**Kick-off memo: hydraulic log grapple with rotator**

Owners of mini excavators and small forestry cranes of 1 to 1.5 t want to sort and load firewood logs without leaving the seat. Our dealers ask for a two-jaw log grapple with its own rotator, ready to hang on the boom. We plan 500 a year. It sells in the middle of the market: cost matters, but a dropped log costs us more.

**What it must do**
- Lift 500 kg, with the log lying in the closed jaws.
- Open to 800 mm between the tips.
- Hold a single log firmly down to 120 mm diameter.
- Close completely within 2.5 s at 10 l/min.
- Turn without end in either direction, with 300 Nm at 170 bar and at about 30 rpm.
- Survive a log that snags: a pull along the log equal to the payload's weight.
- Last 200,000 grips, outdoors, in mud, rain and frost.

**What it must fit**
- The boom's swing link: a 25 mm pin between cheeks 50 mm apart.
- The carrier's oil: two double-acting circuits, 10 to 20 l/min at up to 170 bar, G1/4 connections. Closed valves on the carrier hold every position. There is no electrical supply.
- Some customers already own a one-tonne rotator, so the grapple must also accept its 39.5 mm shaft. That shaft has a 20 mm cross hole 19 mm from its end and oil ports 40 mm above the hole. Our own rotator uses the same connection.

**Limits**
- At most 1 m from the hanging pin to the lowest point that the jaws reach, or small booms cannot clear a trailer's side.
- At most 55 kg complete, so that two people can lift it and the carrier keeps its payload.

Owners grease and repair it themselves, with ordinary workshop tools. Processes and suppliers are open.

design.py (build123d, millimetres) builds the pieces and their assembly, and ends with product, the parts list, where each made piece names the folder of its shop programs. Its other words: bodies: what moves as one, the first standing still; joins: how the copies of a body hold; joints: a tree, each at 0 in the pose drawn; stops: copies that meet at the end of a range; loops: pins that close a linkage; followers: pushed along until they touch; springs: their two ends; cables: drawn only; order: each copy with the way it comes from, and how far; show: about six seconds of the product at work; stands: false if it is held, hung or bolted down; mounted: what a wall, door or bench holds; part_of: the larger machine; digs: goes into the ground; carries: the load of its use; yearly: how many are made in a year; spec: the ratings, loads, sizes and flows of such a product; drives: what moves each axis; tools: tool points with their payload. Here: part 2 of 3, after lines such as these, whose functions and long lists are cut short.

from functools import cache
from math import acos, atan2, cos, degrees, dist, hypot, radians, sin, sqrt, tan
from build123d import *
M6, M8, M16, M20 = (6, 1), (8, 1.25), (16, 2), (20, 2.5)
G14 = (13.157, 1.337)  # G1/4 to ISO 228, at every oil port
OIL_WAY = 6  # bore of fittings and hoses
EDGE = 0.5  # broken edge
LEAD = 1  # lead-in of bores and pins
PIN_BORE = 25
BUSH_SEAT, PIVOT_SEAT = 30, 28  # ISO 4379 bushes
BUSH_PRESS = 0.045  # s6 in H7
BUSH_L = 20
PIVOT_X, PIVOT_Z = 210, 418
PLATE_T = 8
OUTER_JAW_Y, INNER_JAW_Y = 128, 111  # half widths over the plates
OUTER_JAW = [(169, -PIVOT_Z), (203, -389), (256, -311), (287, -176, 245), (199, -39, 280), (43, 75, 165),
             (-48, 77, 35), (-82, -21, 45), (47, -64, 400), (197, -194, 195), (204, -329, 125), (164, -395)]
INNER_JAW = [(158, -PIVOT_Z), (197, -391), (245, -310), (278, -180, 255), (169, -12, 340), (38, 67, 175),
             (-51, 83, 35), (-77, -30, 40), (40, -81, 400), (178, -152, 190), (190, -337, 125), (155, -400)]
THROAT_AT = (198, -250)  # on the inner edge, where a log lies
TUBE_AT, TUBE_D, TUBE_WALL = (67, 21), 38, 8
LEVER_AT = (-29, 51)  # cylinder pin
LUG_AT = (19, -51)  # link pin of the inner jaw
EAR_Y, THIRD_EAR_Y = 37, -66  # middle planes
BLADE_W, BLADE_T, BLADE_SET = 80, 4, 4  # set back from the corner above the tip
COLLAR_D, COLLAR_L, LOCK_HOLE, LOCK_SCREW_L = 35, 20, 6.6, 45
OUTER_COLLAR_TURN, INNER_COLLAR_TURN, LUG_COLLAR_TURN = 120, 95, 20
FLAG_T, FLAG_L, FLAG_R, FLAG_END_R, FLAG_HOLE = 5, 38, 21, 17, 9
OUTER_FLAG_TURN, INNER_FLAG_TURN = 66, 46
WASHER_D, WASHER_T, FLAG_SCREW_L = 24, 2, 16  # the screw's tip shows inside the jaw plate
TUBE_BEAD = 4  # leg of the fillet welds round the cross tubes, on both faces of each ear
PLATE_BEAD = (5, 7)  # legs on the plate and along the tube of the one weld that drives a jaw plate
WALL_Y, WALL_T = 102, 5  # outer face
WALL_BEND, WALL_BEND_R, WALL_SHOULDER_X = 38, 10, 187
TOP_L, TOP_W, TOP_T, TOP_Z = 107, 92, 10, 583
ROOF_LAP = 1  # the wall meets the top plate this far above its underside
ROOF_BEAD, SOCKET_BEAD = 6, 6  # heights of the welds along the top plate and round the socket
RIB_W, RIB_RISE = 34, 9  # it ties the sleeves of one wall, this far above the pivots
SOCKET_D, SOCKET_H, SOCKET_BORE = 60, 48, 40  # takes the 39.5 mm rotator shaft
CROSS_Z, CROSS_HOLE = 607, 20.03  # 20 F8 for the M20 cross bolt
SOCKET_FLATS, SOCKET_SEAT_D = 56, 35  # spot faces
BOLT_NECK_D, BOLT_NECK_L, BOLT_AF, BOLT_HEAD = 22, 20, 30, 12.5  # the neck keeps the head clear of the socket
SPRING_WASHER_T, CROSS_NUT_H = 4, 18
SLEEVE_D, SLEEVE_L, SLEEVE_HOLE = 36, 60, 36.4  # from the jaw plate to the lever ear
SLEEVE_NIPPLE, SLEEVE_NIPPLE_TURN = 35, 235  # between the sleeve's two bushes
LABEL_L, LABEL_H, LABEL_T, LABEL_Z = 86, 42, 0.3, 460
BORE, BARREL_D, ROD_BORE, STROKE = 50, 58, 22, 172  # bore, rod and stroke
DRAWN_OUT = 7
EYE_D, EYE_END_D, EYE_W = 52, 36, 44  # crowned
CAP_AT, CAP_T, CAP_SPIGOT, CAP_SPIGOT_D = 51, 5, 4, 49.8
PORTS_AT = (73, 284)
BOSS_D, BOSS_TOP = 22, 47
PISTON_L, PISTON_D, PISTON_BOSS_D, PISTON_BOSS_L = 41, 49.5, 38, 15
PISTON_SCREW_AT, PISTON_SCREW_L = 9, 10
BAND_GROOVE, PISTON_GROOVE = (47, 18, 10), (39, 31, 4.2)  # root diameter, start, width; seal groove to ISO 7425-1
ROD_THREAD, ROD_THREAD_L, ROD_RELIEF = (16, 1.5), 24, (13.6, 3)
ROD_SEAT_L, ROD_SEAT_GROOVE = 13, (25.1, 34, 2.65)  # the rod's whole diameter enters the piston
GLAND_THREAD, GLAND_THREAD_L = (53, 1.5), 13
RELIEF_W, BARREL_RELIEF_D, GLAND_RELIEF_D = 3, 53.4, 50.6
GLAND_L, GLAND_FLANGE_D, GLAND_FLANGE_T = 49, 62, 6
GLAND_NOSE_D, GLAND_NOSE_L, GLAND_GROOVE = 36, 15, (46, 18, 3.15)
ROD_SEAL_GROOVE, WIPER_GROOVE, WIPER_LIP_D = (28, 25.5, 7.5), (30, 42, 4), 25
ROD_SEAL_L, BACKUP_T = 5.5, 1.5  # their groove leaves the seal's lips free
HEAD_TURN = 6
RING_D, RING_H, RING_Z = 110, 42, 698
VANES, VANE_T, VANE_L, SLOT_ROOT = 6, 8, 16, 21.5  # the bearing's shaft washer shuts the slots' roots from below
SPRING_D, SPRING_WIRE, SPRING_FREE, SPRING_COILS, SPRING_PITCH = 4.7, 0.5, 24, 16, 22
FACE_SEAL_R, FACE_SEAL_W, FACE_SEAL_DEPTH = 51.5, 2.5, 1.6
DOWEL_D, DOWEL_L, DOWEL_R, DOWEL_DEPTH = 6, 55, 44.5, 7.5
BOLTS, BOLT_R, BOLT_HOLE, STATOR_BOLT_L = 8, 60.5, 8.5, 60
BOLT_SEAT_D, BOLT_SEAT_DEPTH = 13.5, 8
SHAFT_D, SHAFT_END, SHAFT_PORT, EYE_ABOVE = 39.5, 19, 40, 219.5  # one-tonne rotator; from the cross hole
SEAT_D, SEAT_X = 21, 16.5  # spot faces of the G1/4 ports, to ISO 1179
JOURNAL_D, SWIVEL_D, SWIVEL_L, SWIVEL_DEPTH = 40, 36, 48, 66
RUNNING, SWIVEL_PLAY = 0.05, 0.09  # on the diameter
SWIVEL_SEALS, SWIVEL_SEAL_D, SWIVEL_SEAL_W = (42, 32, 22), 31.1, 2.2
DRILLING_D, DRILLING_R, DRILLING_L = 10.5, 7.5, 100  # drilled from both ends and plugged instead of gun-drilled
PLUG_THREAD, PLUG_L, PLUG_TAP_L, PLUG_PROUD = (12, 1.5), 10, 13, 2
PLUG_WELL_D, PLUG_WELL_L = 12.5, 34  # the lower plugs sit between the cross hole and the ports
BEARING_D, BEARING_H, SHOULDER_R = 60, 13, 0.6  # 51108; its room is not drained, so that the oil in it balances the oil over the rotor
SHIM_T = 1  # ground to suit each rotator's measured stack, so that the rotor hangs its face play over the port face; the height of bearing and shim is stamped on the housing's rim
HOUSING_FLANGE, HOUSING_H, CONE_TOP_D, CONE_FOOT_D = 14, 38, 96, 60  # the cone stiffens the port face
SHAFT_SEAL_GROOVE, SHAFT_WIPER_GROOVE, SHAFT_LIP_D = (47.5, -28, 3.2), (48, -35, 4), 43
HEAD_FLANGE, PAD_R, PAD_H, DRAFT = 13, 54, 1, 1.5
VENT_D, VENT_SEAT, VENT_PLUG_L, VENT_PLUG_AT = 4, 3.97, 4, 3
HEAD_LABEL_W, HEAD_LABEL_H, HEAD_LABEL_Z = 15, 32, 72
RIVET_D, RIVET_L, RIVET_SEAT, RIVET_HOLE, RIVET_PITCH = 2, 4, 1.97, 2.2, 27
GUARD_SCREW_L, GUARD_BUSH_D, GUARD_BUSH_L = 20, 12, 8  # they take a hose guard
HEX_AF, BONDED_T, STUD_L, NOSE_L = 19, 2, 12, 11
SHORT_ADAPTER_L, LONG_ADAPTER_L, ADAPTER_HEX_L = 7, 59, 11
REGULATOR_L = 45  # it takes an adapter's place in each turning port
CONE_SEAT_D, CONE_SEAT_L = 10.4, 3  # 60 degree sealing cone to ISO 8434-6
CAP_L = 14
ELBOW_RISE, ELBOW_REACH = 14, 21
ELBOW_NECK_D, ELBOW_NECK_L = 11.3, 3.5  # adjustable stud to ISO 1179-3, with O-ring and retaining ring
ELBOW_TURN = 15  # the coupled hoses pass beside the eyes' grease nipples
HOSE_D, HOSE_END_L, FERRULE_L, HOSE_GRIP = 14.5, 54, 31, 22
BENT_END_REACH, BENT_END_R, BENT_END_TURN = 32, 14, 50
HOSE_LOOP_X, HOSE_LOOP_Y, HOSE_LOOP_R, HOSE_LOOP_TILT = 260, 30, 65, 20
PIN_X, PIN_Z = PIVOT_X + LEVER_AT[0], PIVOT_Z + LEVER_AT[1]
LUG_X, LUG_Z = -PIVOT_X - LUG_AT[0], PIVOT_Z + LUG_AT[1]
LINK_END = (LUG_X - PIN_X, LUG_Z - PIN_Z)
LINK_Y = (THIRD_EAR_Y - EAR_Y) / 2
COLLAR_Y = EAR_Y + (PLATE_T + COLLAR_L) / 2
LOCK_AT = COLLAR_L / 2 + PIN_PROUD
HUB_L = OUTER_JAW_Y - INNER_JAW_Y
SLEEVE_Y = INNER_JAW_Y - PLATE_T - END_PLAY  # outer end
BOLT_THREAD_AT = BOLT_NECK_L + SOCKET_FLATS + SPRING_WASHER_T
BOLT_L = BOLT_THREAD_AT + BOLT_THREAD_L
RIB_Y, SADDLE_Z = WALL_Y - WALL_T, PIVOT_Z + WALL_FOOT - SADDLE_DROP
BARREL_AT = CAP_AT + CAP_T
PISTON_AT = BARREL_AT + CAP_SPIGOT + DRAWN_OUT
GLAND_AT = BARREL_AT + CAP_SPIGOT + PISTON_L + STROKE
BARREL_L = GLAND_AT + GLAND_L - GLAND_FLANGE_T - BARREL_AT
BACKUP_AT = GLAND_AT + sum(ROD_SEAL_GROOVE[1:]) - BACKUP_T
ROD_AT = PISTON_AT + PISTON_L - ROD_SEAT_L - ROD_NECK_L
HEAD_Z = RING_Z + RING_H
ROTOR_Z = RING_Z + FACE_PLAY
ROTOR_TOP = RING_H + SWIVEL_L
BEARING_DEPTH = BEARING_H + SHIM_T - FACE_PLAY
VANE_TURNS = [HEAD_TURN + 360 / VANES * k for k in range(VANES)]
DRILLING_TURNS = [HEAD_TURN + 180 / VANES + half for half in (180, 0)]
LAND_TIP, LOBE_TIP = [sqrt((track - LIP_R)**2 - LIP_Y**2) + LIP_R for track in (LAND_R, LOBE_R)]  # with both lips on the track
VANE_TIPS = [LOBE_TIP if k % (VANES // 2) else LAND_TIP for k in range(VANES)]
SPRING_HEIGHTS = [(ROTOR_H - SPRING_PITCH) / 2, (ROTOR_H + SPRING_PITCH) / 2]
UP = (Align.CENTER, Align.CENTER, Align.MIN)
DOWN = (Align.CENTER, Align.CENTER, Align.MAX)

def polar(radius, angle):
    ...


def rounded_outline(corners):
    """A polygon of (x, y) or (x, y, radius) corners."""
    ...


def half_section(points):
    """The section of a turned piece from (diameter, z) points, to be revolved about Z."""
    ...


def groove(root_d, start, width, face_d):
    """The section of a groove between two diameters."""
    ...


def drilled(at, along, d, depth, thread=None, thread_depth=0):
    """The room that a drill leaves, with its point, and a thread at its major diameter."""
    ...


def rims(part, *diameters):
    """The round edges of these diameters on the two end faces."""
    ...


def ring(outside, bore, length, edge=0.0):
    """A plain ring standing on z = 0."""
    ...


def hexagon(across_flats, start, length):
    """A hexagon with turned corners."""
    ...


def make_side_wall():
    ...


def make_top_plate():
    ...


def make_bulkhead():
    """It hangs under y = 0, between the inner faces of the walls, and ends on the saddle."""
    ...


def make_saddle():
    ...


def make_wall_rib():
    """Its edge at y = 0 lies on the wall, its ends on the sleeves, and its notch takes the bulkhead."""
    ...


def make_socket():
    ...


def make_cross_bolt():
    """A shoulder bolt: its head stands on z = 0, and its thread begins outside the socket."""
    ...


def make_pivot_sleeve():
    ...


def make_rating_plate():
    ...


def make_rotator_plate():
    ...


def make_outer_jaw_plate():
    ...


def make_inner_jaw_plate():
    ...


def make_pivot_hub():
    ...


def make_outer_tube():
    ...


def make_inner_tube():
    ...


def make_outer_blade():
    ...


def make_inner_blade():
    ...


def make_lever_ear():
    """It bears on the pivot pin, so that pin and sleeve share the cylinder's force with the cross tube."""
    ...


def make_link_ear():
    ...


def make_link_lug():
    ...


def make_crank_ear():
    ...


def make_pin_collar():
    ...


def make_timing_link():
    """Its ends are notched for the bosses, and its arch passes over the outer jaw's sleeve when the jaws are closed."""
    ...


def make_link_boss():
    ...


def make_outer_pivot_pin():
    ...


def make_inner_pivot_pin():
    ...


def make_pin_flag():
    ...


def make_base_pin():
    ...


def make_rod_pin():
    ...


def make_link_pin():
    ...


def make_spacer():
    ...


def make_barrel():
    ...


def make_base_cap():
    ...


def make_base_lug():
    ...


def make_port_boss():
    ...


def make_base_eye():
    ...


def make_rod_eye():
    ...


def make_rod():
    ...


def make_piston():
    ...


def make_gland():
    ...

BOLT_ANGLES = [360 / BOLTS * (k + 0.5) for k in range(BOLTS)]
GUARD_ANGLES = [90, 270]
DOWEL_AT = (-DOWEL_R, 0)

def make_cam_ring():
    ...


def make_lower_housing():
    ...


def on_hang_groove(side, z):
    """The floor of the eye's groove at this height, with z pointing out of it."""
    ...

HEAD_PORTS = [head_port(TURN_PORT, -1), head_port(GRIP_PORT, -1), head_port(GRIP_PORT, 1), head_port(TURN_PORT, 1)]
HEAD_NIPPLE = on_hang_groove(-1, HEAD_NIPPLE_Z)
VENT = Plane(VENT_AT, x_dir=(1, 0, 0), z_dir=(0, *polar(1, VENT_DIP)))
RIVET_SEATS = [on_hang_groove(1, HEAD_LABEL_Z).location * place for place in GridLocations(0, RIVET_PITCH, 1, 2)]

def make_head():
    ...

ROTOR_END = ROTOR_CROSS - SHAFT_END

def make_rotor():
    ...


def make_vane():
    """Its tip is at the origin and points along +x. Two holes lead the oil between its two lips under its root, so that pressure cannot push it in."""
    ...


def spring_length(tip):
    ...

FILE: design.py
def make_lobe_spring():
    return ring(SPRING_D, SPRING_D - 2 * SPRING_WIRE, spring_length(LOBE_TIP))


def make_land_spring():
    return ring(SPRING_D, SPRING_D - 2 * SPRING_WIRE, spring_length(LAND_TIP))


def make_shim():
    return ring(BEARING_D - 0.5, JOURNAL_D + 2, SHIM_T)


# ---- Bought pieces ----
SQUEEZE = 0.6  # on the diameter of each lip of a seal
SLIPPER_SQUEEZE = 0.14  # of its groove's depth


def plain_bush(seat):
    return ring(seat + BUSH_PRESS, PIN_BORE, BUSH_L, EDGE)


def ring_bead(d, leg, height=None):
    """A fillet weld round a tube that stands on z = 0."""
    with BuildPart() as bead:
        revolve(half_section([(d, 0), (d + 2 * leg, 0), (d, height or leg)]), Axis.Z)
    return bead.part


def make_roof_bead():
    """It fills the notch between the top plate's edge, at y = 0, and the end of a wall."""
    with BuildPart() as bead:
        extrude(Plane.YZ * rounded_outline([(0, 0), polar(WALL_T, WALL_BEND), (0, ROOF_BEAD)]), TOP_L / 2, both=True)
    return bead.part


def make_plate_rivet():
    with BuildPart() as rivet:
        Cylinder(RIVET_D / 2, RIVET_L, align=DOWN)
        Cylinder(1.75, 1.2, align=UP)
        fillet(rivet.edges().sort_by(Axis.Z)[-1], 1)
    return rivet.part


def press_plug(d, length):
    with BuildPart() as plug:
        Cylinder(d / 2, length, align=DOWN)
        chamfer(rims(plug, d), 0.3)
    return plug.part


def make_grease_nipple():
    with BuildPart() as nipple:
        add(hexagon(7, 0, 3))
        revolve(half_section([(0, -5), (M6[0], -5), (M6[0], 3), (4.5, 5), (4.5, 7), (0, 7)]), Axis.Z)
        with Locations((0, 0, 8.5)):
            Sphere(3.25, arc_size2=50)
    return nipple.part


def hex_screw(d, length, across_flats, head):
    with BuildPart() as screw:
        Cylinder(d / 2, length, align=DOWN)
        chamfer(screw.edges().sort_by(Axis.Z)[0], 0.6)
        add(hexagon(across_flats, 0, head))
    return screw.part


def socket_screw(length):
    with BuildPart() as screw:
        Cylinder(M8[0] / 2, length, align=DOWN)
        Cylinder(6.5, 8, align=UP)
        chamfer(rims(screw, M8[0], 13), 0.6)
        with BuildSketch(Plane.XY.offset(8)):
            RegularPolygon(3, 6, major_radius=False)
        extrude(amount=-4.4, mode=Mode.SUBTRACT)
    return screw.part


def grub(d, length, key):
    with BuildPart() as screw:
        Cylinder(d / 2, length, align=DOWN)
        chamfer(screw.edges().sort_by(Axis.Z)[0], 0.6)
        with BuildSketch():
            RegularPolygon(key / 2, 6, major_radius=False)
        extrude(amount=-0.4 * d, mode=Mode.SUBTRACT)
    return screw.part


def make_cross_nut():
    with BuildPart() as nut:
        add(hexagon(BOLT_AF, 0, CROSS_NUT_H))
        Hole(M20[0] / 2)
    return nut.part


def make_lock_nut():
    with BuildPart() as nut:
        add(hexagon(10, 0, 5.2))
        with Locations((0, 0, 5.2)):
            Cone(4.7, 4, 1.8, align=UP)
        Hole(M6[0] / 2)
    return nut.part


def make_dowel():
    with BuildPart() as dowel:
        Cylinder(DOWEL_D / 2, DOWEL_L, align=UP)
        chamfer(rims(dowel, DOWEL_D), EDGE)
    return dowel.part


def o_ring(bore, cord):
    with BuildPart() as seal:
        Torus((bore + cord) / 2, cord / 2)
    return seal.part


def lip_seal(outside, bore, length):
    """A U-ring whose lips open toward z = 0."""
    middle, lip = (outside + bore) / 2, (outside - bore) / 4
    with BuildPart() as seal:
        revolve(half_section([(bore - SQUEEZE, 0), (middle - lip, 0), (middle, length / 2), (middle + lip, 0), (outside + SQUEEZE, 0),
                              (outside, length), (bore, length)]), Axis.Z)
    return seal.part


def slipper_seal(root_d, face_d, width):
    """A sliding ring on an O-ring, for a groove in a piston or in a bore."""
    cord, length = 0.8 * width, width - 0.2
    way = 1 if face_d > root_d else -1
    lip, back = face_d + SLIPPER_SQUEEZE * (face_d - root_d), root_d + way * 1.9 * cord
    with BuildPart() as seal:
        add(ring(max(lip, back), min(lip, back), length))
        chamfer(rims(seal, lip), width / 6)
        with Locations((0, 0, length / 2)):
            add(o_ring(root_d + (way - 1) * cord, cord))
    return seal.part


def split_ring(outside, bore, length):
    with BuildPart() as band:
        add(ring(outside, bore, length))
        Box(outside, 1.5, length, align=(Align.MIN, Align.CENTER, Align.MIN), mode=Mode.SUBTRACT)
    return band.part


def wiper(outside, bore, length, lip):
    with BuildPart() as seal:
        revolve(half_section([(bore + 1, 0), (outside, 0), (outside, length), (bore + 2.6, length), (bore + 1.4, length + lip),
                              (bore - SQUEEZE, length + lip), (bore - SQUEEZE, length + lip - 1), (bore + 1, length)]), Axis.Z)
    return seal.part


def make_bearing_shaft_washer():
    with BuildPart() as washer:
        revolve(half_section([(JOURNAL_D, -SHOULDER_R), (JOURNAL_D + 2 * SHOULDER_R, 0), (BEARING_D, 0), (BEARING_D, -4), (BEARING_D - 6, -4), (BEARING_D - 6, 4 - BEARING_H),
                              (JOURNAL_D + 6, 4 - BEARING_H), (JOURNAL_D + 6, -4), (JOURNAL_D, -4)]), Axis.Z)
    return washer.part


def make_bearing_housing_washer():
    return ring(BEARING_D, JOURNAL_D + 2, 4)


def sealing_cone(mouth):
    """It narrows downward from the mouth of a fitting's nose."""
    with BuildPart() as cone:
        with Locations((0, 0, mouth)):
            Cone(CONE_SEAT_D / 2 - CONE_SEAT_L * tan(radians(30)), CONE_SEAT_D / 2, CONE_SEAT_L, align=DOWN)
    return cone.part


def adapter(length, hex_length):
    """G1/4 stud below z = 0, G1/4 nose with a 60 degree cone above."""
    top = length + NOSE_L
    with BuildPart() as fitting:
        revolve(half_section([(0, -STUD_L), (G14[0], -STUD_L), (G14[0], 0), (HEX_AF - 0.4, 0), (HEX_AF - 0.4, length), (G14[0], length),
                              (G14[0], top), (0, top)]), Axis.Z)
        add(sealing_cone(top), mode=Mode.SUBTRACT)
        add(hexagon(HEX_AF, length - hex_length, hex_length))
        Hole(OIL_WAY / 2)
    return fitting.part


def make_dust_cap():
    with BuildPart() as cap:
        revolve(half_section([(G14[0], 0), (23, 0), (23, 2.5), (20, 2.5), (19, CAP_L), (0, CAP_L), (0, NOSE_L), (G14[0], NOSE_L)]), Axis.Z)
        fillet(cap.edges().filter_by(GeomType.CIRCLE).sort_by(Axis.Z)[-1], 2)
        with BuildSketch():
            with Locations((11.5, 0)):
                Circle(3.5)
        extrude(amount=2.5)
    return cap.part


def make_elbow():
    """Its stud is below z = 0, and its nose points along +x."""
    nose = Plane((0, 0, ELBOW_RISE), z_dir=(1, 0, 0))
    with BuildPart() as elbow:
        with Locations((4, 0, ELBOW_RISE)):
            Box(24, 16, 16)
        chamfer(elbow.edges().filter_by(Axis.X) + elbow.edges().group_by(Axis.X)[0], 2.5)
        add(hexagon(HEX_AF, 0, 6))
        Cylinder(7, ELBOW_RISE, align=UP)
        Cylinder(G14[0] / 2, STUD_L, align=DOWN)
        revolve(groove(ELBOW_NECK_D, -ELBOW_NECK_L, ELBOW_NECK_L, HEX_AF), Axis.Z, mode=Mode.SUBTRACT)
        with Locations(nose):
            Cylinder(G14[0] / 2, ELBOW_REACH + NOSE_L, align=UP)
            Cylinder(OIL_WAY / 2, ELBOW_REACH + NOSE_L, align=UP, mode=Mode.SUBTRACT)
        add(nose * sealing_cone(ELBOW_REACH + NOSE_L), mode=Mode.SUBTRACT)
        add(drilled((0, 0, -STUD_L), (0, 0, 1), OIL_WAY + 0.2, STUD_L + ELBOW_RISE + OIL_WAY / 2 + 0.2), mode=Mode.SUBTRACT)
    return elbow.part


def swivel_nut():
    with BuildPart() as nut:
        add(hexagon(HEX_AF, 0, 15))
        Cylinder(G14[0] / 2, NOSE_L, align=UP, mode=Mode.SUBTRACT)
        add(sealing_cone(NOSE_L))
        Hole(OIL_WAY / 2)
    return nut.part


def ferrule():
    back = HOSE_GRIP - FERRULE_L
    with BuildPart() as sleeve:
        revolve(half_section([(OIL_WAY, back), (16, back), (19, back + 2), (19, HOSE_GRIP), (HOSE_D, HOSE_GRIP), (HOSE_D, 0), (OIL_WAY, 0)]), Axis.Z)
        with Locations((0, 0, back + 5)):
            with PolarLocations(10.4, 8):
                Cylinder(1.4, FERRULE_L, align=UP, mode=Mode.SUBTRACT)
    return sleeve.part


STRAIGHT_SEAT = Pos(0, 0, HOSE_END_L - HOSE_GRIP)
BENT_SEAT = Pos(BENT_END_R + FERRULE_L - HOSE_GRIP + 2, 0, BENT_END_REACH) * Rot(0, 90, 0)


def make_hose_end():
    with BuildPart() as end:
        add([swivel_nut(), hexagon(15, 17, 4), STRAIGHT_SEAT * ferrule()])
        with Locations((0, 0, NOSE_L)):
            Cylinder(6, HOSE_END_L - FERRULE_L - NOSE_L, align=UP)
        Hole(OIL_WAY / 2)
    return end.part


def make_bent_hose_end():
    """Its nut stands on z = 0, and its ferrule points along +x."""
    with BuildPart() as end:
        with BuildLine(Plane.XZ):
            FilletPolyline((0, NOSE_L), (0, BENT_END_REACH), (BENT_SEAT.position.X, BENT_END_REACH), radius=BENT_END_R)
        with BuildSketch(Plane.XY.offset(NOSE_L)):
            Circle(5)
            Circle(OIL_WAY / 2, mode=Mode.SUBTRACT)
        sweep()
        add([swivel_nut(), BENT_SEAT * ferrule()])
    return end.part


# ---- Places ----
OUTER, INNER = 1, -1  # the side of each jaw along x
SIDES = (-1, 1)
JAW_Y = {OUTER: OUTER_JAW_Y, INNER: INNER_JAW_Y}
FLAG_TURN = {OUTER: OUTER_FLAG_TURN, INNER: INNER_FLAG_TURN}
PIVOTS = [(jaw, side) for jaw in (OUTER, INNER) for side in SIDES]
FLIP = Rot(180, 0, 0)


def on_jaw(jaw, y, at=(0, 0)):
    """A plate's middle plane, with x outward and y up."""
    return Plane((jaw * PIVOT_X, y, PIVOT_Z), x_dir=(jaw, 0, 0), z_dir=(0, -jaw, 0)).location * Pos(*at)


def along_y(jaw, at, y, way, turn=0):
    """On a pin's axis, with z along +y or -y and x turned up from outward."""
    out, up = polar(1, turn)
    return Plane(on_jaw(jaw, y, at).position, x_dir=(jaw * out, 0, up), z_dir=(0, way, 0)).location


def on_blade(jaw, corners):
    """Flush with the straight stretch of the jaw's back."""
    foot, head = corners[1:3]
    return on_jaw(jaw, 0, foot) * Rot(0, 0, degrees(atan2(head[1] - foot[1], head[0] - foot[0]))) * Pos(BLADE_SET, 0) * Rot(-90, 0, 0)


def on_flag(jaw, side):
    return along_y(jaw, (0, 0), side * JAW_Y[jaw], side, FLAG_TURN[jaw])


def on_sleeve(jaw, side):
    """A sleeve stands in from its wall, with its nipple toward the open underside."""
    return along_y(jaw, (0, 0), side * (SLEEVE_Y - SLEEVE_L), side, SLEEVE_NIPPLE_TURN)


def on_cylinder(station):
    return Plane((PIN_X - station, 0, PIN_Z), x_dir=(0, 0, 1), z_dir=(-1, 0, 0)).location


def on_eye(jaw):
    """x points along the cylinder and y up."""
    return Plane((jaw * PIN_X, 0, PIN_Z), x_dir=(-jaw, 0, 0), z_dir=(0, jaw, 0)).location


def on_stator(z):
    return Location((0, 0, z), (0, 0, HEAD_TURN))


def on_vane(k, radius, z=0):
    return Location((*polar(radius, VANE_TURNS[k]), ROTOR_Z + z), (0, 0, VANE_TURNS[k]))


OUTWARD = Rot(0, 90, 0)  # turns z to x
COLLARS = [along_y(OUTER, LEVER_AT, COLLAR_Y, -1, OUTER_COLLAR_TURN), along_y(INNER, LEVER_AT, COLLAR_Y, -1, INNER_COLLAR_TURN),
           along_y(INNER, LUG_AT, COLLAR_Y - 2 * EAR_Y, -1, LUG_COLLAR_TURN)]
ELBOWS = [Location((PIN_X - at, 0, PIN_Z + BOSS_TOP + BONDED_T), (0, 0, turn)) for at, turn in zip(PORTS_AT, (ELBOW_TURN, 180 - ELBOW_TURN))]
SHORT_ADAPTERS = [on_stator(HEAD_Z) * port.location * Pos(0, 0, BONDED_T) for port in HEAD_PORTS]
HEAD_FITTINGS = [("Flow regulator-1", REGULATOR_L), ("Head adapter-1", SHORT_ADAPTER_L), ("Head adapter-2", SHORT_ADAPTER_L), ("Flow regulator-2", REGULATOR_L)]
LONG_ADAPTERS = [Plane((side * (SEAT_X + BONDED_T), 0, CROSS_Z + SHAFT_PORT), x_dir=(0, 0, 1), z_dir=(side, 0, 0)).location for side in SIDES]
BENT_ENDS = [place * Pos(0, 0, LONG_ADAPTER_L) * Rot(0, 0, 180 - side * BENT_END_TURN) for side, place in zip(SIDES, LONG_ADAPTERS)]
HOSE_ENDS = [place * Pos(ELBOW_REACH, 0, ELBOW_RISE) * OUTWARD for place in ELBOWS[::-1]]
NIPPLES = [*[on_sleeve(*pivot) * Pos(SLEEVE_D / 2, 0, SLEEVE_NIPPLE) * OUTWARD for pivot in PIVOTS],
           *[Pos(jaw * PIN_X, 0, PIN_Z + EYE_D / 2) for jaw in (OUTER, INNER)],
           on_stator(HEAD_Z) * HEAD_NIPPLE.location]
LOBE_SPRINGS = [(k, z) for k in range(VANES) for z in SPRING_HEIGHTS if VANE_TIPS[k] == LOBE_TIP]
LAND_SPRINGS = [(k, z) for k in range(VANES) for z in SPRING_HEIGHTS if VANE_TIPS[k] == LAND_TIP]
OIL_PLUGS = [Pos(*polar(DRILLING_R, angle), ROTOR_Z) * seat for seat in (Pos(0, 0, ROTOR_TOP + PLUG_PROUD), Pos(0, 0, ROTOR_END + PLUG_WELL_L) * FLIP)
             for angle in DRILLING_TURNS]
LINK_EYES = [along_y(jaw, at, LINK_Y - BUSH_L / 2, 1) for jaw, at in ((OUTER, LEVER_AT), (INNER, LUG_AT))]
EARS = [(OUTER, THIRD_EAR_Y, "Link ear-1"), (OUTER, -EAR_Y, "Lever ear-1"), (OUTER, EAR_Y, "Lever ear-2"),
        (INNER, THIRD_EAR_Y, "Link lug-1"), (INNER, -EAR_Y, "Crank ear-1"), (INNER, EAR_Y, "Lever ear-3")]
# (jaw, y of the plate's face, the way that it looks, the plate) for each weld round a cross tube
TUBE_SEAMS = [(jaw, y + way * PLATE_T / 2, way, plate) for jaw, y, plate in EARS for way in SIDES]
PLATE_SEAMS = [(jaw, side * (JAW_Y[jaw] - PLATE_T), -side, f"{'Outer' if jaw == OUTER else 'Inner'} jaw plate-{1 + (side > 0)}") for jaw, side in PIVOTS]

if __name__ == "__main__":
    side_wall, pivot_sleeve, pivot_bush, eye_bush = make_side_wall(), make_pivot_sleeve(), plain_bush(PIVOT_SEAT), plain_bush(BUSH_SEAT)
    outer_jaw_plate, inner_jaw_plate, lever_ear = make_outer_jaw_plate(), make_inner_jaw_plate(), make_lever_ear()
    pin_collar, pivot_hub, pin_flag, spacer = make_pin_collar(), make_pivot_hub(), make_pin_flag(), make_spacer()

    outer_pivot_pin, inner_pivot_pin, link_bush, bent_hose_end = make_outer_pivot_pin(), make_inner_pivot_pin(), plain_bush(BUSH_SEAT), make_bent_hose_end()
    port_boss, vane, lobe_spring, land_spring = make_port_boss(), make_vane(), make_lobe_spring(), make_land_spring()
    grease_nipple, lock_nut, dust_cap, elbow = make_grease_nipple(), make_lock_nut(), make_dust_cap(), make_elbow()
    wall_rib, hose_end, guard_bush = make_wall_rib(), make_hose_end(), ring(GUARD_BUSH_D, 8.4, GUARD_BUSH_L)
    link_boss, plate_rivet = make_link_boss(), make_plate_rivet()
    tube_bead, plate_bead, roof_bead = ring_bead(TUBE_D, TUBE_BEAD), ring_bead(TUBE_D, *PLATE_BEAD), make_roof_bead()
    elbow_o_ring, retaining_ring = o_ring(10.77, 2.62), ring(21, 17.8, BONDED_T)
    flag_washer, flag_screw = ring(WASHER_D, 8.4, WASHER_T), hex_screw(M8[0], FLAG_SCREW_L, 13, 5.3)
    lock_screw, stator_bolt, guard_screw = hex_screw(M6[0], LOCK_SCREW_L, 10, 4), socket_screw(STATOR_BOLT_L), socket_screw(GUARD_SCREW_L)
    oil_plug, face_seal = grub(PLUG_THREAD[0], PLUG_L, 6), o_ring(2 * FACE_SEAL_R - 2, 2)
    swivel_seal, bonded_seal = slipper_seal(SWIVEL_SEAL_D, SWIVEL_D, SWIVEL_SEAL_W), ring(20.6, 13.7, BONDED_T)
    short_adapter, long_adapter = adapter(SHORT_ADAPTER_L, SHORT_ADAPTER_L), adapter(LONG_ADAPTER_L, ADAPTER_HEX_L)
    flow_regulator = adapter(REGULATOR_L, REGULATOR_L)
    assembly = Compound(children=[
        on_stator(HEAD_Z) * make_head(),  # Head-1
        on_stator(HEAD_Z) * on_hang_groove(1, HEAD_LABEL_Z).location * make_rotator_plate(),  # Rotator plate-1
        *[on_stator(HEAD_Z) * seat * Pos(0, 0, LABEL_T) * plate_rivet for seat in RIVET_SEATS],  # Plate rivet
        on_stator(HEAD_Z) * VENT.location * Pos(0, 0, -VENT_PLUG_AT) * press_plug(VENT_D, VENT_PLUG_L),  # Vent plug-1
        on_stator(RING_Z) * make_cam_ring(),  # Cam ring-1
        on_stator(RING_Z) * make_lower_housing(),  # Lower housing-1
        on_stator(RING_Z - (DOWEL_L - RING_H) / 2) * Pos(*DOWEL_AT) * make_dowel(),  # Dowel-1
        *[on_stator(RING_Z - HOUSING_FLANGE + BOLT_SEAT_DEPTH) * Pos(*polar(BOLT_R, angle)) * FLIP * stator_bolt for angle in BOLT_ANGLES],  # Stator bolt
        *[on_stator(HEAD_Z + HEAD_FLANGE) * Pos(*polar(BOLT_R, angle)) * guard_bush for angle in GUARD_ANGLES],  # Guard bush
        *[on_stator(HEAD_Z + HEAD_FLANGE + GUARD_BUSH_L) * Pos(*polar(BOLT_R, angle)) * guard_screw for angle in GUARD_ANGLES],  # Guard screw
        *[on_stator(z) * face_seal for z in (RING_Z - FACE_SEAL_DEPTH / 2, HEAD_Z + FACE_SEAL_DEPTH / 2)],  # Face O-ring
        on_stator(RING_Z - BEARING_DEPTH) * make_shim(),  # Shim-1
        on_stator(ROTOR_Z - BEARING_H) * make_bearing_housing_washer(),  # Bearing housing washer-1
        Pos(0, 0, ROTOR_Z) * make_bearing_shaft_washer(),  # Bearing shaft washer-1
        on_stator(RING_Z + SHAFT_SEAL_GROOVE[1]) * slipper_seal(SHAFT_SEAL_GROOVE[0], JOURNAL_D, SHAFT_SEAL_GROOVE[2]),  # Shaft seal-1
        on_stator(RING_Z + sum(SHAFT_WIPER_GROOVE[1:])) * FLIP * wiper(SHAFT_WIPER_GROOVE[0], JOURNAL_D, SHAFT_WIPER_GROOVE[2], 2.5),  # Shaft wiper-1
        Pos(0, 0, ROTOR_Z) * make_rotor(),  # Rotor-1
        *[place * oil_plug for place in OIL_PLUGS],  # Oil plug
        *[Pos(0, 0, ROTOR_Z + RING_H + height - SWIVEL_SEAL_W / 2) * swivel_seal for height in SWIVEL_SEALS],  # Swivel seal
        *[on_vane(k, VANE_TIPS[k]) * vane for k in range(VANES)],  # Vane
        *[on_vane(k, SLOT_ROOT, z) * OUTWARD * lobe_spring for k, z in LOBE_SPRINGS],  # Lobe spring
        *[on_vane(k, SLOT_ROOT, z) * OUTWARD * land_spring for k, z in LAND_SPRINGS],  # Land spring
        *[place * Pos(0, 0, -BONDED_T) * bonded_seal for place in SHORT_ADAPTERS + LONG_ADAPTERS],  # Bonded seal
        *[place * short_adapter for place in SHORT_ADAPTERS[1:3]],  # Head adapter
        *[place * flow_regulator for place in SHORT_ADAPTERS[::3]],  # Flow regulator
        *[place * long_adapter for place in LONG_ADAPTERS],  # Shaft adapter
        *[place * Pos(0, 0, length) * dust_cap for place, (_, length) in zip(SHORT_ADAPTERS, HEAD_FITTINGS)],  # Dust cap
        *[Plane((0, side * WALL_Y, PIVOT_Z), x_dir=(-side, 0, 0), z_dir=(0, -side, 0)).location * Rot(0, 0, 180) * side_wall for side in SIDES],  # Side wall
        Pos(0, 0, TOP_Z - TOP_T) * make_top_plate(),  # Top plate-1
        Plane.YZ.location * Pos(0, TOP_Z - TOP_T) * make_bulkhead(),  # Bulkhead-1
        Pos(0, 0, SADDLE_Z) * make_saddle(),  # Saddle-1
        *[Location((0, side * RIB_Y, PIVOT_Z + RIB_RISE), (0, 0, 90 + side * 90)) * wall_rib for side in SIDES],  # Wall rib
        *[Location((0, side * TOP_W / 2, TOP_Z - TOP_T + ROOF_LAP), (0, 0, 90 - side * 90)) * roof_bead for side in SIDES],  # Roof bead
        Pos(0, 0, TOP_Z) * ring_bead(SOCKET_D, SOCKET_BEAD),  # Socket bead-1
        Pos(0, 0, TOP_Z) * make_socket(),  # Socket-1
        Pos(0, -WALL_Y, LABEL_Z) * Rot(90, 0, 0) * make_rating_plate(),  # Rating plate-1
        Pos(-SOCKET_FLATS / 2 - BOLT_NECK_L, 0, CROSS_Z) * Rot(0, -90, 0) * make_cross_bolt(),  # Cross bolt-1
        Pos(SOCKET_FLATS / 2, 0, CROSS_Z) * OUTWARD * split_ring(33.6, 20.2, SPRING_WASHER_T),  # Cross washer-1
        Pos(SOCKET_FLATS / 2 + SPRING_WASHER_T, 0, CROSS_Z) * OUTWARD * make_cross_nut(),  # Cross nut-1
        *[on_sleeve(*pivot) * pivot_sleeve for pivot in PIVOTS],  # Pivot sleeve
        *[on_sleeve(*pivot) * Pos(0, 0, z) * pivot_bush for z in (SLEEVE_L - BUSH_L, 0) for pivot in PIVOTS],  # Pivot bush
        *[place * grease_nipple for place in NIPPLES],  # Grease nipple
        *[on_jaw(OUTER, side * (OUTER_JAW_Y - PLATE_T / 2)) * outer_jaw_plate for side in SIDES],  # Outer jaw plate
        *[on_jaw(INNER, side * (INNER_JAW_Y - PLATE_T / 2)) * inner_jaw_plate for side in SIDES],  # Inner jaw plate
        *[along_y(OUTER, (0, 0), side * (OUTER_JAW_Y - PLATE_T - HUB_L / 2), -side) * pivot_hub for side in SIDES],  # Pivot hub
        on_jaw(OUTER, 0, TUBE_AT) * make_outer_tube(),  # Outer tube-1
        on_jaw(INNER, 0, TUBE_AT) * make_inner_tube(),  # Inner tube-1
        on_blade(OUTER, OUTER_JAW) * make_outer_blade(),  # Outer blade-1
        on_blade(INNER, INNER_JAW) * make_inner_blade(),  # Inner blade-1
        *[on_jaw(jaw, y) * lever_ear for jaw, y, plate in EARS if plate.startswith("Lever ear")],  # Lever ear
        on_jaw(OUTER, THIRD_EAR_Y) * make_link_ear(),  # Link ear-1
        on_jaw(INNER, -EAR_Y) * make_crank_ear(),  # Crank ear-1
        on_jaw(INNER, THIRD_EAR_Y) * make_link_lug(),  # Link lug-1
        *[along_y(jaw, TUBE_AT, y, way) * tube_bead for jaw, y, way, _ in TUBE_SEAMS],  # Tube bead
        *[along_y(jaw, TUBE_AT, y, way) * plate_bead for jaw, y, way, _ in PLATE_SEAMS],  # Plate bead
        *[place * pin_collar for place in COLLARS],  # Pin collar
        *[on_flag(OUTER, side) * Pos(0, 0, FLAG_T + LEAD) * FLIP * outer_pivot_pin for side in SIDES],  # Outer pivot pin
        *[on_flag(INNER, side) * Pos(0, 0, FLAG_T + LEAD) * FLIP * inner_pivot_pin for side in SIDES],  # Inner pivot pin
        *[on_flag(*pivot) * pin_flag for pivot in PIVOTS],  # Pin flag
        *[on_flag(*pivot) * Pos(FLAG_L, 0, FLAG_T) * flag_washer for pivot in PIVOTS],  # Flag washer
        *[on_flag(*pivot) * Pos(FLAG_L, 0, FLAG_T + WASHER_T) * flag_screw for pivot in PIVOTS],  # Flag screw
        COLLARS[0] * Pos(0, 0, -LOCK_AT) * make_base_pin(),  # Base pin-1
        COLLARS[1] * Pos(0, 0, -LOCK_AT) * make_rod_pin(),  # Rod pin-1
        COLLARS[2] * Pos(0, 0, -LOCK_AT) * make_link_pin(),  # Link pin-1
        *[place * OUTWARD * Pos(0, 0, COLLAR_D / 2) * lock_screw for place in COLLARS],  # Lock screw
        *[place * OUTWARD * FLIP * Pos(0, 0, COLLAR_D / 2) * lock_nut for place in COLLARS],  # Lock nut
        *[along_y(jaw, LEVER_AT, side * (EAR_Y - PLATE_T / 2), -side) * spacer for jaw, side in PIVOTS],  # Spacer
        on_jaw(OUTER, LINK_Y, LEVER_AT) * make_timing_link(),  # Timing link-1
        *[place * link_boss for place in LINK_EYES],  # Link boss
        *[place * link_bush for place in LINK_EYES],  # Link bush
        *[along_y(jaw, LEVER_AT, side * EYE_W / 2, -side) * eye_bush for jaw, side in PIVOTS],  # Eye bush
        on_cylinder(BARREL_AT) * make_barrel(),  # Barrel-1
        on_cylinder(CAP_AT) * make_base_cap(),  # Base cap-1
        on_eye(OUTER) * make_base_lug(),  # Base lug-1
        on_eye(OUTER) * make_base_eye(),  # Base eye-1
        *[Location((PIN_X - at, 0, PIN_Z), (0, 0, 90)) * port_boss for at in PORTS_AT],  # Port boss
        on_cylinder(GLAND_AT) * make_gland(),  # Gland-1
        on_cylinder(GLAND_AT + GLAND_GROOVE[1] + GLAND_GROOVE[2] / 2) * o_ring(45.5, 2.5),  # Gland O-ring-1
        on_cylinder(BACKUP_AT - ROD_SEAL_L) * lip_seal(ROD_SEAL_GROOVE[0], ROD_BORE, ROD_SEAL_L),  # Rod seal-1
        on_cylinder(BACKUP_AT) * split_ring(ROD_SEAL_GROOVE[0], ROD_BORE, BACKUP_T),  # Backup ring-1
        on_cylinder(GLAND_AT + WIPER_GROOVE[1]) * wiper(WIPER_GROOVE[0], ROD_BORE, WIPER_GROOVE[2], 4),  # Rod wiper-1
        on_cylinder(ROD_AT) * make_rod(),  # Rod-1
        on_eye(INNER) * make_rod_eye(),  # Rod eye-1
        on_cylinder(PISTON_AT + ROD_SEAT_GROOVE[1] + ROD_SEAT_GROOVE[2] / 2) * o_ring(21.5, 2),  # Rod O-ring-1
        on_cylinder(PISTON_AT) * make_piston(),  # Piston-1
        on_cylinder(PISTON_AT + PISTON_SCREW_AT) * OUTWARD * Pos(0, 0, ROD_THREAD[0] / 2 + PISTON_SCREW_L) * grub(M6[0], PISTON_SCREW_L, 3),  # Piston set screw-1
        on_cylinder(PISTON_AT + BAND_GROOVE[1]) * split_ring(BORE - RUNNING, BAND_GROOVE[0], BAND_GROOVE[2] - 0.3),  # Wear band-1
        on_cylinder(PISTON_AT + PISTON_GROOVE[1]) * slipper_seal(PISTON_GROOVE[0], BORE, PISTON_GROOVE[2]),  # Piston seal-1
        *[place * elbow for place in ELBOWS],  # Elbow
        *[place * Pos(0, 0, -BONDED_T / 2) * elbow_o_ring for place in ELBOWS],  # Elbow O-ring
        *[place * Pos(0, 0, -BONDED_T) * retaining_ring for place in ELBOWS],  # Retaining ring
        *[place * hose_end for place in HOSE_ENDS],  # Hose end
        *[place * bent_hose_end for place in BENT_ENDS],  # Bent hose end
    ])


# ---- Product ----
def copies(name, *numbers):
    return [f"{name}-{n}" for n in numbers or [1]]


def one_each(*names):
    return [f"{name}-1" for name in names]


def made(name, material, finish, **more):
    return {name: {"folder": name.lower().replace(" ", "_"), "material": material, "finish": finish, **more}}


def bought(name, what, material, finish, **more):
    return {name: {"bought": what, "material": material, "finish": finish, **more}}


def thread(male, size, start, end):
    """start and end are points, or heights on the z axis."""
    start, end = ([0, 0, at] if isinstance(at, (int, float)) else list(at) for at in (start, end))
    return {"male": male, "d": size[0], "pitch": size[1], "from": start, "to": end}


def put(pieces, way=None, travel=60, **more):
    step = {"put": [pieces] if isinstance(pieces, str) else pieces, **more}
    return {**step, "from": list(way), "travel": travel} if way else step


def screw_in(copy, place, travel=30):
    """The copy comes in along the z axis of its place."""
    return put(copy, Plane(place).z_dir, travel)


def group(name, *steps):
    return {"group": name, "steps": list(steps)}


def lock(n):
    """Screw and nut through a pin's collar."""
    place = COLLARS[n - 1] * OUTWARD
    return screw_in(f"Lock screw-{n}", place, 50), screw_in(f"Lock nut-{n}", place * FLIP, 12)


def hose(side, upper, lower):
    """Down from a shaft adapter and round a sloping loop to an elbow."""
    start, end = Plane(upper * BENT_SEAT), Plane(lower * STRAIGHT_SEAT)
    outward, across = Vector(side, 0, 0), Vector(0, *polar(1, -HOSE_LOOP_TILT))
    centre = Vector(side * HOSE_LOOP_X, HOSE_LOOP_Y, end.origin.Z) - across * HOSE_LOOP_R
    spoke = lambda angle: outward * cos(radians(angle)) + across * sin(radians(angle))
    return {"d": HOSE_D, "finish": "black rubber",
            "through": [["frame", list(start.origin), list(start.z_dir)],
                        *[["barrel", list(centre + spoke(angle) * HOSE_LOOP_R), list(spoke(angle + 90))] for angle in range(-90, 91, 45)],
                        ["barrel", list(end.origin), list(-end.z_dir)]]}


def oil_way(mouth, end):
    return {"of": "hydraulic oil", "bar": BAR, "in": list(mouth.position), "out": list(end.position), "bore": 3}


S355, WEAR, C45, ALLOY = "structural steel S355", "wear steel 450 HB", "steel C45", "alloy steel 42CrMo4"
IRON, O1, SPRING_STEEL, ALUMINIUM, LIGHT_ALLOY = "ductile iron", "tool steel O1", "spring steel", "aluminium 1050-H14", "aluminium 7075-T6"
YELLOW, BLACK, ZINC, BRIGHT = "#e8a317 paint", "#141518 paint", "zinc steel", "steel"
X, Y, Z, LEFT, FRONT, BELOW = (1, 0, 0), (0, 1, 0), (0, 0, 1), (-1, 0, 0), (0, -1, 0), (0, 0, -1)
ONE_TO = lambda last: range(1, last + 1)
PAYLOAD_KG, BAR = 500, 170
PIVOT_PINS = [*copies("Outer pivot pin", 1, 2), *copies("Inner pivot pin", 1, 2)]
JAW_PLATES = [*copies("Outer jaw plate", 1, 2), *copies("Inner jaw plate", 1, 2)]
SPRINGS = [(f"{name}-{n + 1}", k, z) for name, seats in (("Lobe spring", LOBE_SPRINGS), ("Land spring", LAND_SPRINGS)) for n, (k, z) in enumerate(seats)]
BEADS = [(f"{name}-{n}", jaw, plate) for name, seams in (("Tube bead", TUBE_SEAMS), ("Plate bead", PLATE_SEAMS)) for n, (jaw, *_, plate) in enumerate(seams, 1)]
OUTER_BEADS, INNER_BEADS = [[bead for bead, on, _ in BEADS if on == jaw] for jaw in (OUTER, INNER)]
FILLER = "MAG filler wire ISO 14341 G3Si1"
LINK_WAY = Vector(-LINK_END[0], 0, -LINK_END[1]).normalized()
BODIES = {
    "stator": ["Head-1", "Cam ring-1", "Lower housing-1"],
    "frame": [*one_each("Rotor", "Bearing shaft washer", "Top plate", "Socket", "Socket bead", "Bulkhead", "Saddle", "Rating plate", "Cross bolt", "Cross washer", "Cross nut"),
              *copies("Swivel seal", 1, 2, 3), *[spring for spring, _, _ in SPRINGS], *copies("Bonded seal", 5, 6), *copies("Pivot bush", *ONE_TO(8)),
              *[f"{name}-{n}" for name in ("Shaft adapter", "Bent hose end", "Side wall", "Wall rib", "Roof bead") for n in (1, 2)],
              *[f"{name}-{n}" for name in ("Oil plug", "Pivot sleeve", "Grease nipple") for n in ONE_TO(4)]],
    "outer jaw": [*one_each("Outer tube", "Outer blade", "Link ear", "Pin collar", "Base pin", "Lock screw", "Lock nut"), *OUTER_BEADS,
                  *[f"{name}-{n}" for name in ("Outer jaw plate", "Lever ear", "Pivot hub", "Outer pivot pin", "Pin flag", "Flag washer", "Flag screw", "Spacer") for n in (1, 2)]],
    "inner jaw": [*one_each("Inner tube", "Inner blade", "Crank ear", "Link lug", "Rod pin", "Link pin"), "Lever ear-3", *INNER_BEADS,
                  *[f"{name}-{n}" for name in ("Inner jaw plate", "Inner pivot pin") for n in (1, 2)],
                  *[f"{name}-{n}" for name in ("Pin collar", "Lock screw", "Lock nut") for n in (2, 3)],
                  *[f"{name}-{n}" for name in ("Pin flag", "Flag washer", "Flag screw", "Spacer") for n in (3, 4)]],
    "link": ["Timing link-1", *copies("Link boss", 1, 2), *copies("Link bush", 1, 2)],
    "barrel": [*one_each("Barrel", "Base cap", "Base lug", "Base eye", "Gland", "Gland O-ring", "Rod seal", "Backup ring", "Rod wiper"), "Grease nipple-5",
               *[f"{name}-{n}" for name in ("Eye bush", "Port boss", "Elbow", "Elbow O-ring", "Retaining ring", "Hose end") for n in (1, 2)]],
    "rod": [*one_each("Rod", "Rod eye", "Rod O-ring", "Piston", "Piston set screw", "Wear band", "Piston seal"), *copies("Eye bush", 3, 4), "Grease nipple-6"],
    **{f"vane {n}": [f"Vane-{n}"] for n in ONE_TO(VANES)},
}

product = {
    "name": "Hydraulic log grapple with rotator",
    "yearly": 500,
    "part_of": "forestry crane",
    "stands": False,  # at work it hangs from the crane; parked open, it stands on its four tips
    "mounted": ["Head-1"],
    "digs": [*JAW_PLATES, "Outer blade-1", "Inner blade-1"],
    "pieces": {
        **made("Side wall", S355, YELLOW), **made("Top plate", S355, YELLOW), **made("Socket", S355, YELLOW),
        **made("Bulkhead", WEAR, YELLOW), **made("Saddle", WEAR, YELLOW), **made("Wall rib", WEAR, YELLOW), **made("Pivot sleeve", S355, YELLOW),
        **made("Cross bolt", ALLOY, "blackened steel", threads=[thread(True, M20, -BOLT_THREAD_AT, -BOLT_L)]),
        **made("Rating plate", ALUMINIUM, "aluminium"), **made("Rotator plate", ALUMINIUM, BLACK),
        # The cross tubes are quenched low-carbon boron steel, as the plates are, and weld like them
        **made("Outer jaw plate", WEAR, BLACK), **made("Inner jaw plate", WEAR, BLACK), **made("Outer tube", WEAR, BLACK),
        **made("Inner tube", WEAR, BLACK), **made("Outer blade", WEAR, BLACK), **made("Inner blade", WEAR, BLACK),
        **made("Lever ear", WEAR, BLACK), **made("Link ear", WEAR, BLACK), **made("Crank ear", WEAR, BLACK), **made("Link lug", WEAR, BLACK), **made("Pivot hub", S355, BLACK),
        **made("Pin collar", S355, BLACK), **made("Timing link", WEAR, BLACK), **made("Link boss", S355, BLACK), **made("Spacer", S355, "blackened steel"),
        **made("Outer pivot pin", ALLOY, ZINC), **made("Inner pivot pin", ALLOY, ZINC), **made("Pin flag", S355, ZINC),
        **made("Base pin", ALLOY, ZINC), **made("Rod pin", ALLOY, ZINC), **made("Link pin", ALLOY, ZINC),
        **made("Barrel", S355, BLACK, threads=[thread(False, GLAND_THREAD, BARREL_L, BARREL_L - GLAND_THREAD_L)]),
        **made("Base cap", S355, BLACK), **made("Base lug", S355, BLACK), **made("Base eye", S355, BLACK),
        **made("Port boss", S355, BLACK), **made("Rod eye", S355, BLACK),
        **made("Rod", C45, "chrome", threads=[thread(True, ROD_THREAD, 0, ROD_THREAD_L)]),
        **made("Piston", LIGHT_ALLOY, "aluminium", threads=[thread(False, ROD_THREAD, 0, PISTON_L - ROD_SEAT_L)]),
        **made("Gland", LIGHT_ALLOY, BLACK, threads=[thread(True, GLAND_THREAD, GLAND_L - GLAND_FLANGE_T - GLAND_THREAD_L, GLAND_L - GLAND_FLANGE_T - RELIEF_W)]),
        **made("Head", IRON, BLACK), **made("Cam ring", WEAR, BLACK), **made("Lower housing", IRON, BLACK),
        **made("Rotor", ALLOY, "blackened steel"), **made("Vane", O1, BRIGHT), **made("Shim", SPRING_STEEL, BRIGHT),
        **made("Lobe spring", SPRING_STEEL, BRIGHT), **made("Land spring", SPRING_STEEL, BRIGHT),
        "Stator bolt": {"bought": f"ISO4762 M8x{STATOR_BOLT_L}", "finish": BLACK},  # class 12.9, tightened to 38 N m: their clamp holds the cam ring against the motor's torque
        "Guard screw": {"bought": f"ISO4762 M8x{GUARD_SCREW_L}", "finish": BLACK},
        "Flag screw": {"bought": f"ISO4017 M8x{FLAG_SCREW_L}", "finish": ZINC},
        "Lock screw": {"bought": f"ISO4017 M6x{LOCK_SCREW_L}", "finish": ZINC},
        "Lock nut": {"bought": "ISO7040 M6", "finish": ZINC},
        "Piston set screw": {"bought": f"ISO4026 M6x{PISTON_SCREW_L}"},
        "Dowel": {"bought": f"ISO2338 {DOWEL_D}x{DOWEL_L}"},
        **bought("Tube bead", FILLER, S355, BLACK), **bought("Plate bead", FILLER, S355, BLACK),
        **bought("Socket bead", FILLER, S355, YELLOW), **bought("Roof bead", FILLER, S355, YELLOW),
        **bought("Plate rivet", "ISO 8746 round head grooved pin 2x4", "steel", BLACK),
        **bought("Vent plug", "sintered press-in vent plug 4x4", "phosphor bronze", "bronze"),
        **bought("Cross washer", "DIN 127 spring washer M20", "steel", "blackened steel"),
        # The cross nut is tightened to 70 N m over its own drag; more would sink the bolt's neck into the socket
        **bought("Cross nut", "ISO 7719 all-metal prevailing-torque lock nut M20", "steel", "blackened steel", threads=[thread(False, M20, 0, CROSS_NUT_H)]),
        **bought("Guard bush", "spacer bush 8.4x12x8", "steel", BLACK),
        **bought("Flag washer", "ISO 7093 large washer 8.4x24x2", "steel", ZINC),
        **bought("Oil plug", "DIN 906 taper plug M12x1.5", "steel", BRIGHT, threads=[thread(True, PLUG_THREAD, 0, -PLUG_L)]),
        **bought("Grease nipple", "DIN 71412 grease nipple M6", "steel", ZINC, threads=[thread(True, M6, 0, -5)]),
        **bought("Pivot bush", "ISO 4379 bronze bush 25x28x20", "phosphor bronze", "bronze"),
        **bought("Eye bush", "ISO 4379 bronze bush 25x30x20", "phosphor bronze", "bronze"),
        **bought("Link bush", "self-lubricating bronze bush 25x30x20 with graphite plugs", "phosphor bronze", "bronze"),
        **bought("Bearing shaft washer", "thrust ball bearing 51108", "steel", BRIGHT, grams=80),
        **bought("Bearing housing washer", "thrust ball bearing 51108", "steel", BRIGHT, grams=40),
        **bought("Face O-ring", "ORING 101x2", "rubber NBR", "black rubber"),
        **bought("Gland O-ring", "ORING 45.5x2.5", "rubber NBR", "black rubber"),
        **bought("Rod O-ring", "ORING 21.5x2", "rubber NBR", "black rubber"),
        **bought("Elbow O-ring", "ORING 10.77x2.62", "rubber NBR", "black rubber"),
        **bought("Retaining ring", "ISO 1179-3 retaining ring G1/4", "steel", BLACK),
        **bought("Shaft wiper", "wiper seal 40x48x4 NBR", "rubber NBR", "black rubber"),
        **bought("Shaft seal", "rotary pressure seal 40x47.5x3.2, PTFE ring in NBR O-ring, 300 bar", "rubber NBR", "#8a6a3c rubber"),
        **bought("Swivel seal", "rotary swivel seal 36x31.1x2.2, PTFE ring on NBR O-ring", "rubber NBR", "#8a6a3c rubber"),
        **bought("Rod seal", "rod seal 22x28x5.5 polyurethane", "TPU", "#2a62b8 rubber"),
        **bought("Backup ring", "split backup ring 22x28x1.5 PTFE", "PTFE", "white plastic", flexible=True),
        **bought("Rod wiper", "wiper seal 22x30x4 polyurethane", "TPU", "black rubber"),
        **bought("Piston seal", "piston seal 50x39x4.2, PTFE ring on NBR O-ring", "rubber NBR", "#8a6a3c rubber"),
        **bought("Wear band", "split wear band 50x47x9.7", "acetal (POM)", "#b8742a plastic", flexible=True),
        **bought("Bonded seal", "bonded sealing washer G1/4", "steel", ZINC),
        **bought("Head adapter", "hydraulic adapter G1/4 male to male", "steel", ZINC,
                 threads=[thread(True, G14, 0, -STUD_L), thread(True, G14, SHORT_ADAPTER_L, SHORT_ADAPTER_L + NOSE_L)]),
        **bought("Flow regulator", "pressure-compensated flow regulator G1/4 male to male, 4.5 l/min toward the port, free flow back", "steel", ZINC,
                 threads=[thread(True, G14, 0, -STUD_L), thread(True, G14, REGULATOR_L, REGULATOR_L + NOSE_L)]),
        **bought("Shaft adapter", "long hydraulic adapter G1/4 male to male", "steel", ZINC,
                 threads=[thread(True, G14, 0, -STUD_L), thread(True, G14, LONG_ADAPTER_L, LONG_ADAPTER_L + NOSE_L)]),

        **bought("Elbow", "adjustable hydraulic elbow G1/4", "steel", BLACK,
                 threads=[thread(True, G14, -ELBOW_NECK_L, -STUD_L), thread(True, G14, (ELBOW_REACH, 0, ELBOW_RISE), (ELBOW_REACH + NOSE_L, 0, ELBOW_RISE))]),
        **bought("Hose end", "crimped hose end DN6 with G1/4 swivel nut and 60 degree sealing cone", "steel", ZINC, threads=[thread(False, G14, 0, NOSE_L)]),
        **bought("Bent hose end", "crimped 90 degree hose end DN6 with G1/4 swivel nut and 60 degree sealing cone", "steel", ZINC,
                 threads=[thread(False, G14, 0, NOSE_L)]),
        **bought("Dust cap", "threaded dust cap G1/4", "LDPE", "#f0cf2a plastic", threads=[thread(False, G14, 0, NOSE_L)]),
    },
    "bodies": BODIES,
    # Welds are MAG: a butt weld over the base cap's spigot, bevel welds at the rod eye and the link's bosses, fillets elsewhere.
    # The flag screws, the gland, the piston's set screw and the oil plugs go in with thread-locker.
    "joins": [
        ["Socket-1", "Top plate-1", "weld"], *[[wall, "Top plate-1", "weld"] for wall in copies("Side wall", 1, 2)],
        *[["Bulkhead-1", plate, "weld"] for plate in ("Top plate-1", "Saddle-1", *copies("Side wall", 1, 2), *copies("Wall rib", 1, 2))],
        *[[f"Wall rib-{n}", f"Side wall-{n}", "weld"] for n in (1, 2)],
        *[[f"Pivot sleeve-{n}", f"{plate}-{2 - n % 2}", "weld"] for n in ONE_TO(4) for plate in ("Side wall", "Wall rib")],
        *[[bead, "Top plate-1", "weld"] for bead in ("Socket bead-1", *copies("Roof bead", 1, 2))],
        *[[f"Pivot bush-{n + more}", f"Pivot sleeve-{n}", "press"] for n in ONE_TO(4) for more in (0, 4)],
        ["Rating plate-1", "Side wall-1", "glue"], *[[copy, "Head-1", "press"] for copy in ("Vent plug-1", *copies("Plate rivet", 1, 2))],
        ["Dowel-1", "Lower housing-1", "press"],
        *[[f"{jaw} jaw plate-{n}", f"{jaw} {piece}-1", "weld"] for jaw in ("Outer", "Inner") for piece in ("tube", "blade") for n in (1, 2)],
        *[[f"Pivot hub-{n}", f"Outer jaw plate-{n}", "weld"] for n in (1, 2)],
        *[[plate, "Outer tube-1" if jaw == OUTER else "Inner tube-1", "weld"] for jaw, _, plate in EARS],
        *[[bead, plate, "weld"] for bead, _, plate in BEADS],
        *[[f"Pin collar-{n}", plate, "weld"] for n, plate in enumerate(("Lever ear-2", "Lever ear-3", "Crank ear-1"), 1)],
        *[[f"Pin flag-{n}", pin, "weld"] for n, pin in enumerate(PIVOT_PINS, 1)],
        *[join for n in (1, 2) for join in ([f"Link boss-{n}", "Timing link-1", "weld"], [f"Link bush-{n}", f"Link boss-{n}", "press"])],
        *[[f"Eye bush-{n}", "Base eye-1" if n <= 2 else "Rod eye-1", "press"] for n in ONE_TO(4)],
        ["Base cap-1", "Barrel-1", "weld"], ["Base lug-1", "Base cap-1", "weld"], ["Base eye-1", "Base lug-1", "weld"],
        ["Port boss-1", "Barrel-1", "weld"], ["Port boss-2", "Barrel-1", "weld"], ["Rod eye-1", "Rod-1", "weld"],
    ],
    "joints": [
        {"name": "rotate", "type": "hinge", "on": "stator", "moves": "frame", "at": [0, 0, RING_Z], "axis": Z},
        {"name": "outer jaw", "type": "hinge", "on": "frame", "moves": "outer jaw", "at": [PIVOT_X, 0, PIVOT_Z], "axis": Y, "range": [-3.6, 95.2]},
        {"name": "inner jaw", "type": "hinge", "on": "frame", "moves": "inner jaw", "at": [-PIVOT_X, 0, PIVOT_Z], "axis": FRONT, "range": [-4.5, 95.7]},
        {"name": "link swing", "type": "hinge", "on": "outer jaw", "moves": "link", "at": [PIN_X, LINK_Y, PIN_Z], "axis": Y},
        {"name": "barrel swing", "type": "hinge", "on": "outer jaw", "moves": "barrel", "at": [PIN_X, 0, PIN_Z], "axis": Y},
        {"name": "stroke", "type": "slide", "on": "barrel", "moves": "rod", "at": [0, 0, PIN_Z], "axis": LEFT, "range": [-DRAWN_OUT, STROKE - DRAWN_OUT]},
        *[{"name": f"vane {k + 1}", "type": "slide", "on": "frame", "moves": f"vane {k + 1}", "at": [*polar(SLOT_ROOT, VANE_TURNS[k]), RING_Z + RING_H / 2],
           "axis": [*polar(1, VANE_TURNS[k]), 0], "range": [LAND_TIP - VANE_TIPS[k], LOBE_TIP - VANE_TIPS[k]]} for k in range(VANES)],
    ],
    "loops": [{"between": ["link", "inner jaw"], "at": [LUG_X, LINK_Y, LUG_Z], "axis": Y},
              {"between": ["rod", "inner jaw"], "at": [-PIN_X, 0, PIN_Z], "axis": Y}],
    "stops": [{"joint": "stroke", "at": -DRAWN_OUT, "between": ["Piston-1", "Base cap-1"]},
              {"joint": "stroke", "at": STROKE - DRAWN_OUT, "between": ["Piston-1", "Gland-1"]}],
    "followers": [{"joint": f"vane {n}", "between": [f"Vane-{n}", "Cam ring-1"], "toward": 1} for n in ONE_TO(VANES)],
    "springs": [{"copy": spring, "from": ["frame", list(on_vane(k, SLOT_ROOT, z).position)],
                 "to": [f"vane {k + 1}", list(on_vane(k, SLOT_ROOT + spring_length(VANE_TIPS[k]), z).position)]} for spring, k, z in SPRINGS],
    # At 170 bar the vanes give 350 N m before losses; the flow regulators hold them to about 30 rpm. The piston closes with 33 kN and opens with 27 kN,
    # and 10 l/min moves it 85 mm/s. Centred on a log, each jaw grips with 0.8 to 1.95 kN m, down to a log of 100 mm against the saddle.
    # With one jaw held, the link carries 36 to 43 kN.
    "drives": [{"joint": "rotate", "by": ["Cam ring-1", "Vane-1"], "rated": 300, "peak": 325, "speed": 180},
               {"joint": "stroke", "by": ["Barrel-1", "Rod-1"], "rated": 31000, "peak": 33000, "speed": 85}],
    "carries": [{"on": JAW_PLATES, "newtons": PAYLOAD_KG * 9.81}],
    # The load lies in the jaws' throats, under the rotator; the tips of the closed jaws have crossed and carry nothing
    "tools": [{"on": "Outer jaw plate-1", "at": [PIVOT_X + THROAT_AT[0], 0, PIVOT_Z + THROAT_AT[1]], "payload_kg": PAYLOAD_KG}],
    # Supply: two double-acting circuits of the carrier, 80 to 170 bar, 10 to 20 l/min; its closed valves hold the load and stop all motion.
    # The two outer head ports feed the vane motor through the flow regulators. The two middle ones pass through the swivel and the shaft to the hoses (DN6, SAE 100R16,
    # 345 bar working, 50 mm bends): the one at -x feeds the rod side and opens the jaws, the one at +x feeds the base and closes them. No electrics.
    "cables": [hose(side, upper, lower) for side, upper, lower in zip(SIDES, BENT_ENDS, HOSE_ENDS)],
    # The link pin's bores are reamed in the inner crank, before the jaw plates shut their line; all other bores once each jaw is whole.
    # With the jaws open the walls cover the cylinder's pins: they go in before their jaws reach the pivots, and for service the jaws are closed.
    "order": [
        group("outer jaw", put("Outer tube-1"), put("Lever ear-1", FRONT, 120), put("Link ear-1", FRONT, 90), put("Lever ear-2", Y, 120),
              put("Pin collar-1", Y), put("Outer jaw plate-1", FRONT), put("Outer blade-1", Y), put("Outer jaw plate-2", Y),
              put("Pivot hub-1", Y, 20), put("Pivot hub-2", FRONT, 20), put(OUTER_BEADS, in_place="poured")),
        group("inner crank", put("Inner tube-1"), put("Crank ear-1", FRONT, 120), put("Link lug-1", FRONT, 90), put("Pin collar-3", Y),
              put("Lever ear-3", Y, 120), put("Pin collar-2", Y)),
        group("inner jaw", put("@inner crank"), put("Inner jaw plate-1", FRONT), put("Inner blade-1", Y), put("Inner jaw plate-2", Y),
              put(INNER_BEADS, in_place="poured")),
        group("link", put("Timing link-1"), put(copies("Link boss", 1, 2), Y), put(copies("Link bush", 1, 2), Y)),
        # The bore is honed through once the port bosses are welded on, before the cap shuts it
        group("barrel", put("Barrel-1"), put(copies("Port boss", 1, 2), Z), put("Base cap-1", X), put("Base lug-1", X), put("Base eye-1", X),
              put("Eye bush-1", FRONT), put("Eye bush-2", Y), put("Grease nipple-5", Z)),
        group("gland", put("Gland-1"), put("Backup ring-1", LEFT), put("Rod seal-1", LEFT), put("Rod wiper-1", LEFT), put("Gland O-ring-1", X)),
        group("piston", put("Piston-1"), put("Rod O-ring-1", LEFT), put("Piston seal-1", LEFT), put("Wear band-1", X)),
        group("rod", put("Rod-1"), put("Rod eye-1", LEFT), put("Eye bush-3", FRONT), put("Eye bush-4", Y), put("Grease nipple-6", Z),
              put("@gland", X, 260), put("@piston", X), put("Piston set screw-1", Z)),
        group("outer half", put("@outer jaw"), put("@link", Z, 150), put("@barrel", Z, 100), put(copies("Spacer", 1, 2), Z), put("Base pin-1", Y, 210), *lock(1)),
